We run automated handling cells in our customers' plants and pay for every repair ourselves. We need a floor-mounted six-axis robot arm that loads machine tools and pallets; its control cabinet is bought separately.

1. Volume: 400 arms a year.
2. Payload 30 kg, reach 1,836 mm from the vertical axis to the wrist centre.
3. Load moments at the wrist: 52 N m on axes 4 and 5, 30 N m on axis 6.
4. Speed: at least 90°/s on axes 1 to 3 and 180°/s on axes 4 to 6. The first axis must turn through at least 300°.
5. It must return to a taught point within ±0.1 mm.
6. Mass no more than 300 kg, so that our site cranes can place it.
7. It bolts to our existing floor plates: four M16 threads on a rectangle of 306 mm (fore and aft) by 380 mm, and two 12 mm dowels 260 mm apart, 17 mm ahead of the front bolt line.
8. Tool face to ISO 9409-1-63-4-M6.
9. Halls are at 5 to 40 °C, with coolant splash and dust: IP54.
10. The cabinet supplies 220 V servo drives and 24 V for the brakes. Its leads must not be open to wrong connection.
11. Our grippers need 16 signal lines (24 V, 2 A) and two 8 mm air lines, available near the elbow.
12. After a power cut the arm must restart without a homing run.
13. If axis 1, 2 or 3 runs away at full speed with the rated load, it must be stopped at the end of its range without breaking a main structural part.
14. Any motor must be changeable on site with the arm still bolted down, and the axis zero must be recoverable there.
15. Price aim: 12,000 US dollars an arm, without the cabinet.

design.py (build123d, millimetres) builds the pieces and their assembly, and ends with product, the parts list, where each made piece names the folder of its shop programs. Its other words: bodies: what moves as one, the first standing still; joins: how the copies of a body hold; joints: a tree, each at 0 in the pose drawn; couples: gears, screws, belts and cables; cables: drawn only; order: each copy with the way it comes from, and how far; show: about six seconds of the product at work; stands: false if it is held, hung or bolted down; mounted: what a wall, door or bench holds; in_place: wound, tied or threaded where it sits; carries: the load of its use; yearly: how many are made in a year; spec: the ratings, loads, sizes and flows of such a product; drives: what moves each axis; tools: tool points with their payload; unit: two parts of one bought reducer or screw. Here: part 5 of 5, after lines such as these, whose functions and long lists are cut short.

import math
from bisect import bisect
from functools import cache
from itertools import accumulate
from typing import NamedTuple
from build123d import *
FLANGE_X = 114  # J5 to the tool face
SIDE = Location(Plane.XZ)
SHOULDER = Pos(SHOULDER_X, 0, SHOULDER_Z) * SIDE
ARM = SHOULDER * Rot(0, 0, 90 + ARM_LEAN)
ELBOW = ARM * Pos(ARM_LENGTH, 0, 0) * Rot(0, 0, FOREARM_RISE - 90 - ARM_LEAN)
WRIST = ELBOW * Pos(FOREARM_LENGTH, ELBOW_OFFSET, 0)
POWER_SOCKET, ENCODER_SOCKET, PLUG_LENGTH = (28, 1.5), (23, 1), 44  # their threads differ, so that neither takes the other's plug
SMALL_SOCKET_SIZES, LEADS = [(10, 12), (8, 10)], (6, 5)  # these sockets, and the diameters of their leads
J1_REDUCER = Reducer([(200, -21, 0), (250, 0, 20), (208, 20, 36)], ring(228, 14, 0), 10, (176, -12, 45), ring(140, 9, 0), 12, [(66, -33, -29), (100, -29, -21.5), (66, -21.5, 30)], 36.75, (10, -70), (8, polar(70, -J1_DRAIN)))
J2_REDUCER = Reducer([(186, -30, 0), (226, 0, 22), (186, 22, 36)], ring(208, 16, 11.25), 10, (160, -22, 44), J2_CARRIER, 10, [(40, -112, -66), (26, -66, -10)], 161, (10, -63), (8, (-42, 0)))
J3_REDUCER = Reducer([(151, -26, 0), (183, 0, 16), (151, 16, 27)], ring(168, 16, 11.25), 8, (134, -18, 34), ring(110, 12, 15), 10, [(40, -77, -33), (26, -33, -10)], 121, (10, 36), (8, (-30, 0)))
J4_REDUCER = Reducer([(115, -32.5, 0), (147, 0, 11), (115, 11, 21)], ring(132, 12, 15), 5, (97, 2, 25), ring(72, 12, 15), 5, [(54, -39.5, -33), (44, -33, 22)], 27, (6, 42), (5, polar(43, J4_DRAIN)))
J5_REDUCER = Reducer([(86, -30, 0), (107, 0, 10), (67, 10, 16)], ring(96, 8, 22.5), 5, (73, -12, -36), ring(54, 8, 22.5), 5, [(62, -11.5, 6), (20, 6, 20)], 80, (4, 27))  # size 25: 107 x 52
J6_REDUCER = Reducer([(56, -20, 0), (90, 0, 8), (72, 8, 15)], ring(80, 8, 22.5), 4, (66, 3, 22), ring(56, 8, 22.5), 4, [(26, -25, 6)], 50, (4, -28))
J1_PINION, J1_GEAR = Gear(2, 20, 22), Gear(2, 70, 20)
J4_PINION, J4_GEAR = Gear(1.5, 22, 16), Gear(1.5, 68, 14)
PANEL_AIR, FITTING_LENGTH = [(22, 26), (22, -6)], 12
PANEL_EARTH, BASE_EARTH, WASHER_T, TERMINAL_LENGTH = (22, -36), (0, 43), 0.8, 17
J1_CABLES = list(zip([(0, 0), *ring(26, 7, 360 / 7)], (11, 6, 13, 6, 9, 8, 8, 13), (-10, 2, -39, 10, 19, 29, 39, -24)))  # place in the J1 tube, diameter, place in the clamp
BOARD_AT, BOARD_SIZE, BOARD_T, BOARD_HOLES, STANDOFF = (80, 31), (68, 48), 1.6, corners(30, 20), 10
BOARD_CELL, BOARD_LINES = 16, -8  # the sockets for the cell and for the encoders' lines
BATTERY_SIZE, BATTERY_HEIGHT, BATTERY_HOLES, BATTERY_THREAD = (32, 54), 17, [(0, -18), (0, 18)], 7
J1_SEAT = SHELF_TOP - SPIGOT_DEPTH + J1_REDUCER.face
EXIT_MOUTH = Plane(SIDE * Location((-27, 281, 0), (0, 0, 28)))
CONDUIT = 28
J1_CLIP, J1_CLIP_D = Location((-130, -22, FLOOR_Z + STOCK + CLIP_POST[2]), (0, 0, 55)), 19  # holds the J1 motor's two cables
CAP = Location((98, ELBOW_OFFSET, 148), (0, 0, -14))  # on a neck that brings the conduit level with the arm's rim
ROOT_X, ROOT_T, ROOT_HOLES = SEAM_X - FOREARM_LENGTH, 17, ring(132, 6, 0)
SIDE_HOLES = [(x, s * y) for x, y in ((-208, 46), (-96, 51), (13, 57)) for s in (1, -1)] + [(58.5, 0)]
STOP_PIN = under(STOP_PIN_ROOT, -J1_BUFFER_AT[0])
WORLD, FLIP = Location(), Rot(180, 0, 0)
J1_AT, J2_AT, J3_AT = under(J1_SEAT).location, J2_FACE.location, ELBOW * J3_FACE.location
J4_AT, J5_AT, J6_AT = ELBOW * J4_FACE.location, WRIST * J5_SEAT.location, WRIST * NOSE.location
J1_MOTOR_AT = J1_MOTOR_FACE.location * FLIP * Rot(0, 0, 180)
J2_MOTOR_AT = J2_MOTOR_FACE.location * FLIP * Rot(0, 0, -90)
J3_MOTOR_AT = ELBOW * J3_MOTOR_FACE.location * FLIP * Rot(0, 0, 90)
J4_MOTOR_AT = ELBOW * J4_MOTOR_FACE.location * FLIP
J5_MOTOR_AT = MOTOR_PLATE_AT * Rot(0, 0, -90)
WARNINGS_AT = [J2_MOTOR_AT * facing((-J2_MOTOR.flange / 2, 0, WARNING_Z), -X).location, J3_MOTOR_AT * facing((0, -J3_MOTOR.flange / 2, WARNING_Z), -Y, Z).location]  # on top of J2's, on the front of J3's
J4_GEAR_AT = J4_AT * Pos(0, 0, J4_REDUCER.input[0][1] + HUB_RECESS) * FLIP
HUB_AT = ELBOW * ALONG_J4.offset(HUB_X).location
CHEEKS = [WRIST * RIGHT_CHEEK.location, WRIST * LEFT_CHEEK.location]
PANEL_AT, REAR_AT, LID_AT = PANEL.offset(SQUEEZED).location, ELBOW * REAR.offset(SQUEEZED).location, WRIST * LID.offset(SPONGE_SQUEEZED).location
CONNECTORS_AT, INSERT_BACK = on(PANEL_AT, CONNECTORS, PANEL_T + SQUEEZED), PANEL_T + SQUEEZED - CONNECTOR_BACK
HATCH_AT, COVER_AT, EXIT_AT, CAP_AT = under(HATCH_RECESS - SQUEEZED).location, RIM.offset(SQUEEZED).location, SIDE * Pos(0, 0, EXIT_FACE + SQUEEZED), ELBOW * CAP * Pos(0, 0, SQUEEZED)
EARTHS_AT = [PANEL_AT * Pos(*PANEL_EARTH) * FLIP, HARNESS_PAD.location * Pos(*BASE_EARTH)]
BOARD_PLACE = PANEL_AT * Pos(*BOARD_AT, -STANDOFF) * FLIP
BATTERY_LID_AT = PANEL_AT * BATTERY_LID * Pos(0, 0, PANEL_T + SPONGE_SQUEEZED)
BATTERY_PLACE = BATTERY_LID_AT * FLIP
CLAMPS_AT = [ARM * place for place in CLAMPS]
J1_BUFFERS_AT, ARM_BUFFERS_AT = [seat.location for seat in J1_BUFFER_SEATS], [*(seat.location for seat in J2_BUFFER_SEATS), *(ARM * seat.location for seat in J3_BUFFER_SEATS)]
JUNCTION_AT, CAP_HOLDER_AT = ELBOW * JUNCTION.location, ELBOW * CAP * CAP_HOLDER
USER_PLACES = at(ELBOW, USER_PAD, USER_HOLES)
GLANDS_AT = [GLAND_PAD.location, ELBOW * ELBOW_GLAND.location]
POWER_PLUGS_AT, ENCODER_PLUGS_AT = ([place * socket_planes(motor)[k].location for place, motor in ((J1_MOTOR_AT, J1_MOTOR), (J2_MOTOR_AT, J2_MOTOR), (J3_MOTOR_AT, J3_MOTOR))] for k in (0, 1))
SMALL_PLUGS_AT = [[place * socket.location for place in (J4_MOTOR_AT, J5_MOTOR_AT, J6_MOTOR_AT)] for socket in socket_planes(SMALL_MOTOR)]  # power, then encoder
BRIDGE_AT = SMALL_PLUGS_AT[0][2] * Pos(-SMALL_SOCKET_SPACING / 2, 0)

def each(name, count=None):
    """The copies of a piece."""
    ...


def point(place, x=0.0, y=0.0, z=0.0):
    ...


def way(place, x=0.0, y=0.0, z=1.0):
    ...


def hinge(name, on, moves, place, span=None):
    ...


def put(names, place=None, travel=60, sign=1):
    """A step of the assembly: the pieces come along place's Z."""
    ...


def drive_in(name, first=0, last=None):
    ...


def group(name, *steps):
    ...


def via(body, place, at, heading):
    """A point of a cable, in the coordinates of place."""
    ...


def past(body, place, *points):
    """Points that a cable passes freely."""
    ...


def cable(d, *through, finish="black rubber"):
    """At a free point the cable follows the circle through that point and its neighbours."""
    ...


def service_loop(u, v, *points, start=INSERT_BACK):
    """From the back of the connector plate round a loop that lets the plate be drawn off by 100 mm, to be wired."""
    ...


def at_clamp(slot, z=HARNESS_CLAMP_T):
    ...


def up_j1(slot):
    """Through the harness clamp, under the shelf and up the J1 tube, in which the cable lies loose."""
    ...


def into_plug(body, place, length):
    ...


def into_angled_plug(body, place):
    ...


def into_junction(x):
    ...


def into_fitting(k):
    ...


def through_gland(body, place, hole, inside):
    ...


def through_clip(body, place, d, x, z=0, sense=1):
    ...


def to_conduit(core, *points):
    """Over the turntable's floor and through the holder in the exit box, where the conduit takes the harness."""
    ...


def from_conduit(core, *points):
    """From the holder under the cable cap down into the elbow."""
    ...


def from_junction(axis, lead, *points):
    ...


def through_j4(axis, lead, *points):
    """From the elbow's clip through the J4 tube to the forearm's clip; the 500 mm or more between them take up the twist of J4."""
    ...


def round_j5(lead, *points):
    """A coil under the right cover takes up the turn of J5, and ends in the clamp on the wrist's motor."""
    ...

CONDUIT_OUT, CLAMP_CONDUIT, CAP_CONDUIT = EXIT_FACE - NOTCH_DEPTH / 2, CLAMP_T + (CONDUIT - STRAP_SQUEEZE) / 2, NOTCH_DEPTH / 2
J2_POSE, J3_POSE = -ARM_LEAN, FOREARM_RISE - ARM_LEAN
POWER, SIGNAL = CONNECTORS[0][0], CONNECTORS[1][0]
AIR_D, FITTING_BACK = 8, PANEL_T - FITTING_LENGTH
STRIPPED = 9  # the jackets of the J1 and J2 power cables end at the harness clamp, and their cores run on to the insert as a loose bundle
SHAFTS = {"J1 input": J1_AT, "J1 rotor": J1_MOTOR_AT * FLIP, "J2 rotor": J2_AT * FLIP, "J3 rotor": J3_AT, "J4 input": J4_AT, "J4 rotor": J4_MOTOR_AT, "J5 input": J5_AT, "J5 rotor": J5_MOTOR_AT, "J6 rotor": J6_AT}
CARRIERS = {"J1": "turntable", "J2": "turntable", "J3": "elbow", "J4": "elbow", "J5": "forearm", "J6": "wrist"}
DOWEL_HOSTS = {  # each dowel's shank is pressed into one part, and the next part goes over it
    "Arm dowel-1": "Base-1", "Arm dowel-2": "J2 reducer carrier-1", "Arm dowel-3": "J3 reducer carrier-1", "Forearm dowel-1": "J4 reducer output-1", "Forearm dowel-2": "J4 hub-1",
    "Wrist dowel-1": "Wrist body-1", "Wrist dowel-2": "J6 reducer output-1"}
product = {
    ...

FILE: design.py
    "joins": [["J1 seal-1", "Turntable-1", "press"], ["Input seal-1", "Turntable-1", "press"], ["Input seal-2", "Elbow housing-1", "press"], ["J4 seal-1", "Elbow housing-1", "press"],
              ["Wrist bearing outer ring-1", "Wrist body-1", "press"], ["Wrist seal-1", "Wrist body-1", "press"], ["Foam strip-1", "Turntable-1", "glue"],
              ["Warning plate-1", "J2 motor-1", "glue"], ["Warning plate-2", "J3 motor-1", "glue"],
              *[[bush, tube, "press"] for name, tube in (("Harness bush", "J1 cable tube-1"), ("J4 tube bush", "J4 cable tube-1")) for bush in each(name, 2)],
              *[[dowel, host, "press"] for dowel, host in DOWEL_HOSTS.items()]],
    # J1 to J3 meet a stop just past each end of their range; the wrist's ends are the controller's.
    "joints": [
        hinge("J1", "base", "turntable", Pos(0, 0, J1_SEAT), [-170, 170]),
        hinge("J2", "turntable", "lower arm", J2_AT * FLIP, [-85 - J2_POSE, 150 - J2_POSE]),
        hinge("J3", "lower arm", "elbow", J3_AT, [-85 - J3_POSE, 150 - J3_POSE]),
        hinge("J4", "elbow", "forearm", J4_AT, [-190, 190]),
        hinge("J5", "forearm", "wrist", WRIST * FLIP, [-130, 130]),
        hinge("J6", "wrist", "flange", J6_AT, [-360, 360]),
        *[hinge(name, CARRIERS[name[:2]], name, place) for name, place in SHAFTS.items()]],
    "couples": [
        {"follows": "J1 input", "drive": "J1", "ratio": J1_REDUCER.ratio, "between": ["J1 reducer input-1", "J1 reducer carrier-1"], "unit": True},
        {"follows": "J1 rotor", "drive": "J1 input", "ratio": J1_GEAR.teeth / J1_PINION.teeth, "between": ["J1 pinion-1", "J1 gear-1"]},
        {"follows": "J2 rotor", "drive": "J2", "ratio": J2_REDUCER.ratio, "between": ["J2 reducer input gear-1", "J2 reducer carrier-1"], "unit": True},
        {"follows": "J3 rotor", "drive": "J3", "ratio": -J3_REDUCER.ratio, "between": ["J3 reducer input gear-1", "J3 reducer carrier-1"], "unit": True},
        {"follows": "J4 input", "drive": "J4", "ratio": J4_REDUCER.ratio, "between": ["J4 reducer input-1", "J4 reducer output-1"], "unit": True},
        {"follows": "J4 rotor", "drive": "J4 input", "ratio": -J4_GEAR.teeth / J4_PINION.teeth, "between": ["J4 pinion-1", "J4 gear-1"]},
        {"follows": "J5 input", "drive": "J5", "ratio": -J5_REDUCER.ratio, "between": ["J5 reducer input-1", "J5 reducer output-1"], "unit": True},
        {"follows": "J5 rotor", "drive": "J5 input", "between": ["Pulley-2", "Pulley-1"], "belt": "Belt-1"},
        {"follows": "J6 rotor", "drive": "J6", "ratio": -J6_REDUCER.ratio, "between": ["J6 reducer input-1", "J6 reducer output-1"], "unit": True}],
    # Each rating is the lesser of the reducer's and of the motor's torque times ratio and efficiency.
    "drives": [
        {"joint": "J1", "by": ["J1 motor-1", "J1 motor rotor-1"], "rated": 975, "peak": 2450, "speed": 110, "brake": True},
        {"joint": "J2", "by": ["J2 motor-1", "J2 motor rotor-1"], "rated": 1225, "peak": 3060, "speed": 100, "brake": True},
        {"joint": "J3", "by": ["J3 motor-1", "J3 motor rotor-1"], "rated": 600, "peak": 1500, "speed": 120, "brake": True},
        {"joint": "J4", "by": ["Wrist motor-1", "Wrist motor rotor-1"], "rated": 84, "peak": 245, "speed": 260, "brake": True},
        {"joint": "J5", "by": ["Wrist motor-2", "Wrist motor rotor-2"], "rated": 63, "peak": 137, "speed": 220, "brake": True},
        {"joint": "J6", "by": ["Wrist motor-3", "Wrist motor rotor-3"], "rated": 33, "peak": 73, "speed": 450, "brake": True}],
    "tools": [{"on": "Tool flange-1", "at": point(WRIST, FLANGE_X), "payload_kg": 30}],
    # The cabinet, which is left out, holds the six servo drives and the two-channel stop circuit that cuts them and drops the brakes.
    # Rails, all through the two connectors of the base:
    #   220 V three-phase from each drive, power connector: on its nine 40 A poles J1 10 A (30 peak) and J2 14 A (40 peak) on 2.5 mm2, and J3 8 A (24 peak) on 1.5 mm2;
    #     on nine of its 10 A poles J4 to J6, 2.8 A (8.4 peak) on 0.5 mm2
    #   24 V from the cabinet's brake outputs, 4 A in all, twelve of the power connector's 10 A poles: a pair in each motor's power cable
    #   5 V from each drive, 0.15 A, with its serial pair and screen, 30 poles of the signal connector: each encoder
    #   3.6 V from the battery pack through the battery board's fuse and diode, 0.3 mA, 7 poles of the signal connector: each encoder
    #   16 user lines, 24 V 2 A, 16 poles of the signal connector to the user socket; two 8 mm air lines
    #   earth from the power connector to the connector plate and to the base, and in each motor's cable to its frame, which is screwed to a bare face of its link
    # Each motor has a power cable and an encoder cable. The power and signal trunks are bundles of loose thin-wall cores; they run on in the conduit with the air lines,
    # and part under the cable cap without a splice: to J3, to the user socket, and to the junction block. J4, J5 and J6 each plug into it twice:
    # with 3 phases, earth and the brake pair in an M-coded plug, and with the 5 V, serial and battery pairs in a screened A-coded one.
    # The harness is built on a bench and drawn in from the elbow; its crimp contacts then click into the base's inserts. Inside the conduit it isn't drawn
    "cables": [
        cable(STRIPPED, *service_loop(POWER - 8, 20, (-249, 72, 105), (-248, 30, 115), (-265, 1, 97), (-267, 8, 43), (-248, 33, 29)), at_clamp(2), finish="orange rubber"),  # J1 power and brake
        cable(J1_CABLES[2][1], *up_j1(2), *past("turntable", WORLD, (-26, -4, 250), (-67, -33, 265), (-101, -38, 265)), *through_clip("turntable", J1_CLIP, J1_CLIP_D, -3),
              *past("turntable", WORLD, (-165, 10, 273), (-166, 41, 288), (-146, 63, 301)), into_plug("turntable", POWER_PLUGS_AT[0], PLUG_LENGTH), finish="orange rubber"),
        cable(J1_CABLES[3][1], *service_loop(SIGNAL + 8, -10, (-256, -1, 78), (-253, -27, 77), (-258, -44, 53), (-258, -33, 30), (-239, -6, 23)), *up_j1(3), *past("turntable", WORLD, (-59, -17, 247), (-71, -21, 252)),
              *through_clip("turntable", J1_CLIP, J1_CLIP_D, 6.5), *past("turntable", WORLD, (-152, 43, 282), (-152, 55, 286)), into_plug("turntable", ENCODER_PLUGS_AT[0], PLUG_LENGTH)),  # J1 encoder
        cable(STRIPPED, *service_loop(POWER + 8, 20, (-250, 62, 98), (-228, -16, 94), (-244, -31, 73), (-260, -9, 33), (-243, 25, 25)), at_clamp(7)),  # J2 power and brake
        cable(J1_CABLES[7][1], *up_j1(7), via("turntable", WORLD, (52, 2, 274), (0.7, 0.5, 0.5)), via("turntable", WORLD, (77, 70, 295), (0, 1, 0)), *through_gland("turntable", GLANDS_AT[0], 0, 40),
              via("turntable", WORLD, (126, 282, 294), (1, 0.1, 0)), via("turntable", WORLD, (183, 251, 316), (0.4, -1, 0.8)), into_plug("turntable", POWER_PLUGS_AT[1], PLUG_LENGTH)),
        cable(J1_CABLES[1][1], *service_loop(SIGNAL, -10, (-244, -13, 84), (-255, -39, 77), (-275, -40, 57), (-278, -22, 42), (-240, 10, 40)), *up_j1(1),
              via("turntable", WORLD, (50, 14, 250), (0.8, 0.3, 0.4)), via("turntable", WORLD, (68, 100, 276), (0, 1, 0.2)), *through_gland("turntable", GLANDS_AT[0], 1, 30),
              via("turntable", WORLD, (140, 300, 300), (1, 0, 0.1)), into_plug("turntable", ENCODER_PLUGS_AT[1], PLUG_LENGTH)),  # J2 encoder
        cable(J1_CABLES[0][1], *service_loop(POWER, 32, (-236, 62, 120), (-217, -49, 100), (-238, -56, 66), (-252, -22, 34), (-240, 9, 30)), *up_j1(0),
              *to_conduit(0, (-17, -27, 249), (-52, -72, 270), (-110, -163, 258), (-87, -204, 252)), finish="orange rubber"),  # power trunk, J3 to J6
        cable(J1_CABLES[4][1], *service_loop(SIGNAL + 8, 14, (-234, -10, 104), (-231, -52, 97), (-248, -70, 65), (-254, -45, 30), (-244, -25, 25)), *up_j1(4),
              *to_conduit(1, (-25, -18, 244), (-64, -58, 285), (-112, -166, 276), (-87, -204, 263))),  # signal trunk, J3 to J6 and the user's lines
        cable(AIR_D, *service_loop(*PANEL_AIR[0], (-252, -42, 106), (-244, -61, 100), (-239, -79, 54), (-237, -43, 24), (-233, -31, 25), start=FITTING_BACK), *up_j1(5),
              *to_conduit(2, (-16, -29, 235), (-70, -86, 251), (-117, -174, 251), (-90, -215, 252)), finish="blue plastic"),  # air lines
        cable(AIR_D, *service_loop(*PANEL_AIR[1], (-239, -48, 102), (-236, -68, 106), (-245, -104, 72), (-252, -77, 34), (-240, -41, 33), start=FITTING_BACK), *up_j1(6),
              *to_conduit(3, (-3, -26, 238), (-54, -91, 277), (-115, -178, 265), (-92, -213, 261)), finish="blue plastic"),

        cable(CONDUIT, via("turntable", EXIT_MOUTH.location, (-24, 0, CONDUIT_OUT), (1, 0, 0)), via("turntable", EXIT_MOUTH.location, (2, 0, CONDUIT_OUT), (1, 0, 0)),
              via("turntable", EXIT_MOUTH.location, (34, -1, CONDUIT_OUT + 2), (1, -0.05, 0.06)),
              via("turntable", SIDE, (90, 326, 222), (1, 0.2, 0)), via("turntable", SIDE, (160, 348, 212), (1, 0.65, -0.2)),
              via("lower arm", SHOULDER, (-2, -55, 186), (0, 1, -0.2)), via("lower arm", SHOULDER, (-22, 35, 161), (-0.6, 1, -0.35)),
              *[via("lower arm", CLAMPS_AT[0], (x, 0, CLAMP_CONDUIT), (1, 0, 0)) for x in (-42, 42)], via("lower arm", ARM, (470, 29, 134), (1, 0, 0)),
              *[via("lower arm", CLAMPS_AT[1], (x, 0, CLAMP_CONDUIT), (1, 0, 0)) for x in (-42, 38)],
              via("lower arm", ARM, (780, 11, 173), (1, -0.3, 0)), via("elbow", ELBOW, (32, 80, 168), (1.35, 1, -0.2)),
              *[via("elbow", ELBOW * CAP, (0, y, CAP_CONDUIT), (0, 1, 0)) for y in (-63, -42)], finish="#38393c rubber"),  # conduit: corrugated polyurethane, for bends of two diameters' radius in motion
        cable(11, *from_conduit(0, (87, 211, 149), (67, 236, 95), (39, 220, 18)), *through_gland("elbow", GLANDS_AT[1], 0, 16),
              via("elbow", ELBOW, (20, 199, -126.5), (0, -1, -1)), via("elbow", ELBOW, (20, 172, -138), (0, -1, 0)), into_plug("elbow", POWER_PLUGS_AT[2], PLUG_LENGTH)),  # J3 power and brake
        cable(6, *from_conduit(1, (98, 198, 151), (76, 207, 100), (25, 204, -1)), *through_gland("elbow", GLANDS_AT[1], 1, 16), via("elbow", ELBOW, (-8, 178, -132), (-0.4, -1, 0)),
              into_plug("elbow", ENCODER_PLUGS_AT[2], PLUG_LENGTH)),  # J3 encoder
        cable(9, *from_conduit(0, (90, 207, 150), (109, 220, 106)), into_junction(-10)),  # power and brakes of J4 to J6
        cable(8, *from_conduit(1, (107, 206, 145), (119, 222, 106)), into_junction(10)),  # encoders of J4 to J6
        cable(7, *from_conduit(1, (105, 215, 143), (89, 246, 74), (69, 240, 5), (66, 217, -47)), into_fitting(0)),  # user's lines
        cable(AIR_D, *from_conduit(2, (95, 221, 151), (96, 252, 86), (96, 242, 5), (96, 218, -46)), into_fitting(1), finish="blue plastic"),  # air lines
        cable(AIR_D, *from_conduit(3, (105, 220, 150), (113, 254, 89), (119, 254, 0), (123, 222, -46)), into_fitting(2), finish="blue plastic"),
        cable(LEADS[0], *from_junction(4, 0, (43, 214, 73), (64, 200, 106), (97, 191, 88), (99, 180, 49)), into_angled_plug("elbow", SMALL_PLUGS_AT[0][0])),  # J4 power and brake
        cable(LEADS[1], *from_junction(4, 1, (58, 204, 34), (56, 191, 37)), into_angled_plug("elbow", SMALL_PLUGS_AT[1][0])),  # J4 encoder
        cable(LEADS[0], *from_junction(5, 0, (30, 191, 41), (23, 193, 22), (37, 200, 0)), *through_j4(5, 0, (-400, -15, -12), (-263, -5, -32)),
              *past("forearm", WRIST, (-200, 35, -47)), into_angled_plug("forearm", SMALL_PLUGS_AT[0][1])),  # J5 power and brake
        cable(LEADS[1], *from_junction(5, 1, (40, 184, 28), (24, 189, 10), (35, 205, -9)), *through_j4(5, 1, (-386, -13, -32), (-285, -15, -35)),
              *past("forearm", WRIST, (-203, 26, -37)), into_angled_plug("forearm", SMALL_PLUGS_AT[1][1])),  # J5 encoder
        cable(LEADS[0], *from_junction(6, 0, (35, 240, 41), (28, 232, 10), (52, 219, -4)), *through_j4(6, 0, (-283, 6, 13), (-205, -3, 49), (-150, -4, 68)),
              *round_j5(0, (-56, 13, 81), (-5, 31, 86), (41, 3, 89), (-11, -53, 83), (-72, 6, 81), (0, 9, 82))),  # J6 power and brake
        cable(LEADS[1], *from_junction(6, 1, (42, 248, 30), (21, 239, 21), (24, 215, 7)), *through_j4(6, 1, (-285, 10, 26), (-202, 5, 49), (-147, 4, 68)),
              *round_j5(1, (-60, 23, 76), (-3, 45, 81), (43, 0, 81), (2, -40, 80), (-38, 0, 78), (12, 42, 78), (42, -8, 82), (0, -16, 85))),  # J6 encoder
        *[cable(2, via("base", BATTERY_PLACE, (x, 0, BATTERY_HEIGHT), (0, 0, 1)), via("base", PANEL_AT, (BOARD_AT[0] + x, -34, -52), (0, 0, -1)), via("base", PANEL_AT, (BOARD_AT[0] + x, -8, -76), (0, 1, 0)),
                via("base", BOARD_PLACE, (x, BOARD_CELL, BOARD_T), (0, 0, -1)), finish=finish)
          for x, finish in ((-1.25, "red plastic"), (1.25, "black plastic"))],  # battery leads, long enough to let the lid come out
        cable(4, via("base", BOARD_PLACE, (0, BOARD_LINES, BOARD_T), (0, 0, 1)), *past("base", WORLD, (-265, -76, 114), (-264, -27, 114), (-268, 11, 109)),
              via("base", PANEL_AT, (SIGNAL, 32, INSERT_BACK), (0, 0, 1))),  # backup to the encoder lines
        *[cable(3.5, *service_loop(POWER + u, v, *points), via("base", place, (-TERMINAL_LENGTH, 0, WASHER_T + 2.6), (1, 0, 0)), finish="green plastic")
          for u, v, place, points in ((12, -36, EARTHS_AT[0], [(-269, 60, 39), (-277, 28, 39)]), (-8, -30, EARTHS_AT[1], [(-252, 108, 79), (-212, 114, 123), (-191, 77, 86)]))]],  # earth
    "order": [
        group("J1 reducer", put(["J1 reducer case-1", "J1 reducer carrier-1", "J1 reducer input-1"]), put("J1 O-ring-1", WORLD, 50), put("J1 gear-1", WORLD, 30), drive_in("J1 gear screw")),
        group("turntable", put("Turntable-1"), put("J1 seal-1", WORLD, 20), put("Input seal-1", J2_MOTOR_AT, 30, -1), drive_in("J1 port plug"), drive_in("J2 port plug"),
              *[put(f"Arm buffer-{k + 1}", ARM_BUFFERS_AT[k], 12) for k in (0, 1)], put("Stop pin-1", STOP_PIN.location, 45), drive_in("Stop pin screw"),
              put("@J1 reducer", J1_AT, 80), drive_in("J1 case screw")),
        group("pedestal", put("Base-1"), drive_in("Tooling hole plug"), drive_in("J1 outlet plug"), *[put(f"J1 buffer-{k + 1}", place, 12) for k, place in enumerate(J1_BUFFERS_AT)], put("Arm dowel-1", WORLD, 140), put("@turntable", WORLD, 160),
              drive_in("J1 carrier screw"), put("J1 cable tube-1", WORLD, 210, -1), drive_in("J1 tube screw"), put("Harness bush-1", WORLD, 60, -1), put("Harness bush-2", WORLD, 200),
              put("Serrated washer-2", EARTHS_AT[1], 110), put("Earth terminal-2", EARTHS_AT[1], 110), drive_in("Earth screw", 1), put("Harness clamp-1", EARTHS_AT[1], 110), drive_in("Harness clamp screw"),
              put("Hatch gasket-1", WORLD, 20, -1), put("Hatch-1", WORLD, 20, -1), drive_in("Hatch screw")),
        put("@pedestal"),
        group("J1 drive", put(["J1 motor-1", "J1 motor rotor-1"]), put("J1 pinion-1", J1_MOTOR_AT, 45), put("J1 pinion washer-1", J1_MOTOR_AT, 10), drive_in("J1 pinion screw")),
        put("@J1 drive", WORLD, 260), drive_in("J1 motor screw"), put(["Motor plug-1", "Encoder plug-1"], POWER_PLUGS_AT[0], 14),
        group("J2 reducer", put(["J2 reducer case-1", "J2 reducer carrier-1"]), put("J2 O-ring-1", J2_AT, 30, -1), put("Arm dowel-2", J2_AT, 16)),
        put("@J2 reducer", J2_AT, 60), drive_in("J2 case screw"),
        group("J2 drive", put(["J2 motor-1", "J2 motor rotor-1"]), put("J2 reducer input gear-1", J2_MOTOR_AT, 45), drive_in("J2 gear screw"), put("Warning plate-1", WARNINGS_AT[0], 10)),
        put("@J2 drive", J2_MOTOR_AT, 125, -1), drive_in("J2 motor screw"), put(["Motor plug-2", "Encoder plug-2"], POWER_PLUGS_AT[1], 14), put("Cable gland-1", GLANDS_AT[0], 16), drive_in("J2 gland screw"),
        put("Clip post-1", WORLD, 140), put("J1 cable clip-1", WORLD, 80), drive_in("J1 clip screw"),
        put("Foam strip-1", COVER_AT, 60), put("Cover gasket-1", COVER_AT, 60), put("Turntable cover-1", COVER_AT, 60), drive_in("Cover screw"),
        group("lower arm", put("Lower arm-1"), *[put(f"Arm buffer-{k + 1}", ARM_BUFFERS_AT[k], 12) for k in (2, 3)], drive_in("J3 outlet plug"), put(each("Accessory clip", 2), ARM, 10), drive_in("Clip screw")),
        put("@lower arm", ARM, 60), drive_in("J2 carrier screw"), drive_in("J2 grease plug"),
        group("J3 reducer", put(["J3 reducer case-1", "J3 reducer carrier-1"]), put("J3 O-ring-1", J3_AT, 30, -1), put("Arm dowel-3", J3_AT, 16)),
        group("J3 drive", put(["J3 motor-1", "J3 motor rotor-1"]), put("J3 reducer input gear-1", J3_MOTOR_AT, 45), drive_in("J3 gear screw"), put("Warning plate-2", WARNINGS_AT[1], 10)),
        group("J4 reducer", put(["J4 reducer case-1", "J4 reducer output-1", "J4 reducer input-1"]), put("J4 O-ring-1", J4_AT, 40, -1), put("J4 gear-1", J4_GEAR_AT, 20), drive_in("J4 gear screw"),
              put("Forearm dowel-1", J4_AT, 10)),
        group("J4 drive", put(["Wrist motor-1", "Wrist motor rotor-1"]), put("J4 pinion-1", J4_MOTOR_AT, 30), put("J4 pinion washer-1", J4_MOTOR_AT, 20), drive_in("J4 pinion screw"),
              put(["Wrist motor plug-1", "Wrist encoder plug-1"], SMALL_PLUGS_AT[0][0], 9), drive_in("J4 plug screw")),
        group("elbow", put("Elbow housing-1"), drive_in("J3 port plug"), drive_in("J4 port plug"), drive_in("J4 tooling plug"), put("J4 seal-1", J4_AT, 110), put("Input seal-2", J3_MOTOR_AT, 30, -1), put("@J3 reducer", J3_AT, 60), drive_in("J3 case screw"),
              put("@J3 drive", J3_MOTOR_AT, 150, -1), drive_in("J3 motor screw"), put(["Motor plug-3", "Encoder plug-3"], POWER_PLUGS_AT[2], 14),
              put("@J4 reducer", J4_AT, 110), drive_in("J4 case screw"), put("@J4 drive", J4_MOTOR_AT, 260, -1), drive_in("J4 motor screw"),
              group("J4 hub", put("J4 hub-1"), drive_in("J4 outlet plug")), put("@J4 hub", J4_AT, 30), drive_in("Hub screw"), put("J4 cable tube-1", J4_AT, 130), drive_in("J4 tube screw"), put("J4 tube bush-1", J4_AT, 12), put("J4 tube bush-2", J4_AT, 190, -1), put("Forearm dowel-2", J4_AT, 10),
              {"put": ["Junction block-1"], "path": [[far * v for v in way(ELBOW, *heading)] for far, heading in ((90, (-1, 0, 0)), (12, (0, 0, -1)), (110, (-1, 0, 0)))]},
              drive_in("Junction screw"), put("Clip post-2", ELBOW, 235), put("Bundle clip-1", ELBOW, 165), drive_in("Bundle clip screw"), put(each("Lead plug", 3) + each("Encoder lead plug", 3), JUNCTION_AT, 10),
              put(["Cable gland-2", "User socket-1", *each("Air fitting", 4)[2:]], USER_PLACES[0], 16), drive_in("J3 gland screw")),
        put("@elbow", ELBOW, 60, -1), drive_in("J3 carrier screw"), put("Hub lid-1", ARM, 50), put("Spacer-1", ARM, 40), put("Hub cap-1", ARM, 40), drive_in("Hub cap screw"),
        group("J5 drive", put("Motor plate-1"), put(["Wrist motor-2", "Wrist motor rotor-2"], J5_MOTOR_AT, 40, -1), drive_in("J5 motor screw"), put("Pulley-2", J5_MOTOR_AT, 20), drive_in("J5 motor set screw")),
        group("wrist body", put("Wrist body-1"), put("Wrist dowel-1", J5_AT, 8)),  # on an anvil that reaches in through the bearing's seat
        group("forearm", put("Forearm-1"), put("@wrist body", J6_AT, 150), put(["J5 reducer case-1", "J5 reducer output-1", "J5 reducer input-1"], J5_AT, 40), drive_in("J5 case screw"),
              drive_in("J5 output screw"), put(["Wrist bearing outer ring-1", "Wrist bearing inner ring-1"], WRIST, 40), put("Wrist seal-1", WRIST, 40), put("Trunnion-1", WRIST, 40), drive_in("Trunnion screw"),
              put("Gauge plug washer-1", WRIST, 10), drive_in("Gauge plug"),
              put("Pulley-1", J5_AT, 20), drive_in("J5 input set screw"), put("@J5 drive", J5_AT, 130), put(each("Motor plate washer", 4), J5_AT, 30), drive_in("Motor plate screw"),
              {"put": ["Belt-1"], "in_place": "wound"},  # the endless belt is laid over the pulleys while the motor plate is slid in to the end of its slots
              put(["Wrist motor plug-2", "Wrist encoder plug-2"], SMALL_PLUGS_AT[0][1], 40), drive_in("J5 plug screw"), put(each("Lead clip", 2), WRIST, 120), drive_in("Lead clip screw")),
        put("@forearm", J4_AT, 30),
        *[{"put": [screw], "path": [[44 * v for v in way(HUB_AT)], [150 * v for v in way(HUB_AT, *p, 0)]]} for screw, p in zip(each("Root screw"), ROOT_HOLES)],
        group("J6 drive", put("Wrist nose-1"), put(["Wrist motor-3", "Wrist motor rotor-3"], J6_AT, 40, -1), drive_in("J6 motor screw"), put("J6 reducer input-1", J6_AT, 30), drive_in("J6 input screw")),
        put("@J6 drive", J6_AT, 140), put(["J6 motor plug-1", "J6 encoder plug-1"], BRIDGE_AT, 60), drive_in("J6 plug screw"), put("J6 lead clamp-1", BRIDGE_AT, 60), drive_in("Bridge screw"),
        group("J6 reducer", put(["J6 reducer case-1", "J6 reducer output-1"]), put("Wrist dowel-2", J6_AT, 8)),
        put("@J6 reducer", J6_AT, 40), drive_in("J6 case screw"), put("Tool flange-1", J6_AT, 20), drive_in("Flange screw"),
        group("panel", put("Connector plate-1"), put(each("Connector gasket", 2), PANEL_AT, 10), put(["Connector-1", "Signal connector-1"], PANEL_AT, 30), drive_in("Connector screw"), put(each("Air fitting", 2), PANEL_AT, 16),
              put("Serrated washer-1", EARTHS_AT[0], 10), put("Earth terminal-1", EARTHS_AT[0], 10), drive_in("Earth screw", 0, 1), put(each("Standoff", 4), PANEL_AT, 10, -1), put("Battery board-1", BOARD_PLACE, 10), drive_in("Board screw")),
        put("Panel gasket-1", PANEL_AT, 20), put("@panel", PANEL_AT, 100), drive_in("Panel screw"),
        group("battery", put("Battery lid-1"), put("Battery pack-1", BATTERY_PLACE, 10), put(each("Sealing washer", 2), BATTERY_LID_AT, 5), drive_in("Battery screw")),
        put("Lid gasket-2", PANEL_AT, 10), put("@battery", PANEL_AT, 30), drive_in("Battery lid screw"),
        *[step for k, clamp in enumerate(CLAMPS_AT) for step in (put(f"Clamp plate-{k + 1}", clamp, 70), *[put(each(name, 4)[2 * k:2 * k + 2], clamp, 70) for name in ("Clamp strap", "Clamp bar")],
                                                                 drive_in("Clamp screw", 4 * k, 4 * k + 4))],
        group("exit lid", put("Exit lid-1"), put("Conduit holder-1", SIDE, 10, -1), drive_in("Holder screw")),
        put("Conduit grommet-1", SIDE, 45), put("Exit gasket-1", SIDE, 20), put("@exit lid", SIDE, 45), drive_in("Exit lid screw"),
        put("Rear gasket-1", REAR_AT, 20), put("Rear cover-1", REAR_AT, 30), drive_in("Rear cover screw"), put("Cap conduit holder-1", ELBOW, 20), drive_in("Cap holder screw"),
        put("Conduit grommet-2", ELBOW, 20), put("Cap gasket-1", ELBOW, 45), put("Cable cap-1", ELBOW, 45), drive_in("Cable cap screw"),
        *[step for k, cheek_at in enumerate(CHEEKS) for step in (put(f"Side gasket-{k + 1}", cheek_at, 40), put(f"Side cover-{k + 1}", cheek_at, 40),
                                                                 drive_in("Side cover screw", k * len(SIDE_HOLES), (k + 1) * len(SIDE_HOLES)))],
        put("Lid gasket-1", LID_AT, 20), put("Top lid-1", LID_AT, 20), drive_in("Lid screw")],
    "show": [
        {"move": {"J1": -50, "J2": 70, "J3": 15, "J4": 0, "J5": 50, "J6": 0}, "seconds": 1.3},
        {"move": {"J2": 35, "J3": 10, "J5": 75, "J6": -90}, "seconds": 0.8},
        {"move": {"J1": 70, "J2": 45, "J3": 25, "J4": 90, "J5": -60, "J6": 280}, "seconds": 1.6},
        {"move": {"J2": 75, "J3": 20, "J4": 0, "J5": 50, "J6": 180}, "seconds": 1},
        {"move": {"J1": 0, "J2": 0, "J3": 0, "J5": 0, "J6": 0}, "seconds": 1.4}],
    "carries": [{"on": ["Tool flange-1"], "newtons": 300}],
    "stands": False,
    "mounted": ["Base-1"],
    "spec": {"grams": 250000, "volts": 220, "ip": 54, "mates": [["Tool flange-1", "PCD 63"]],
             "loads": [{"joint": "J4", "newton_metres": 52}, {"joint": "J5", "newton_metres": 52}, {"joint": "J6", "newton_metres": 30}]},
}
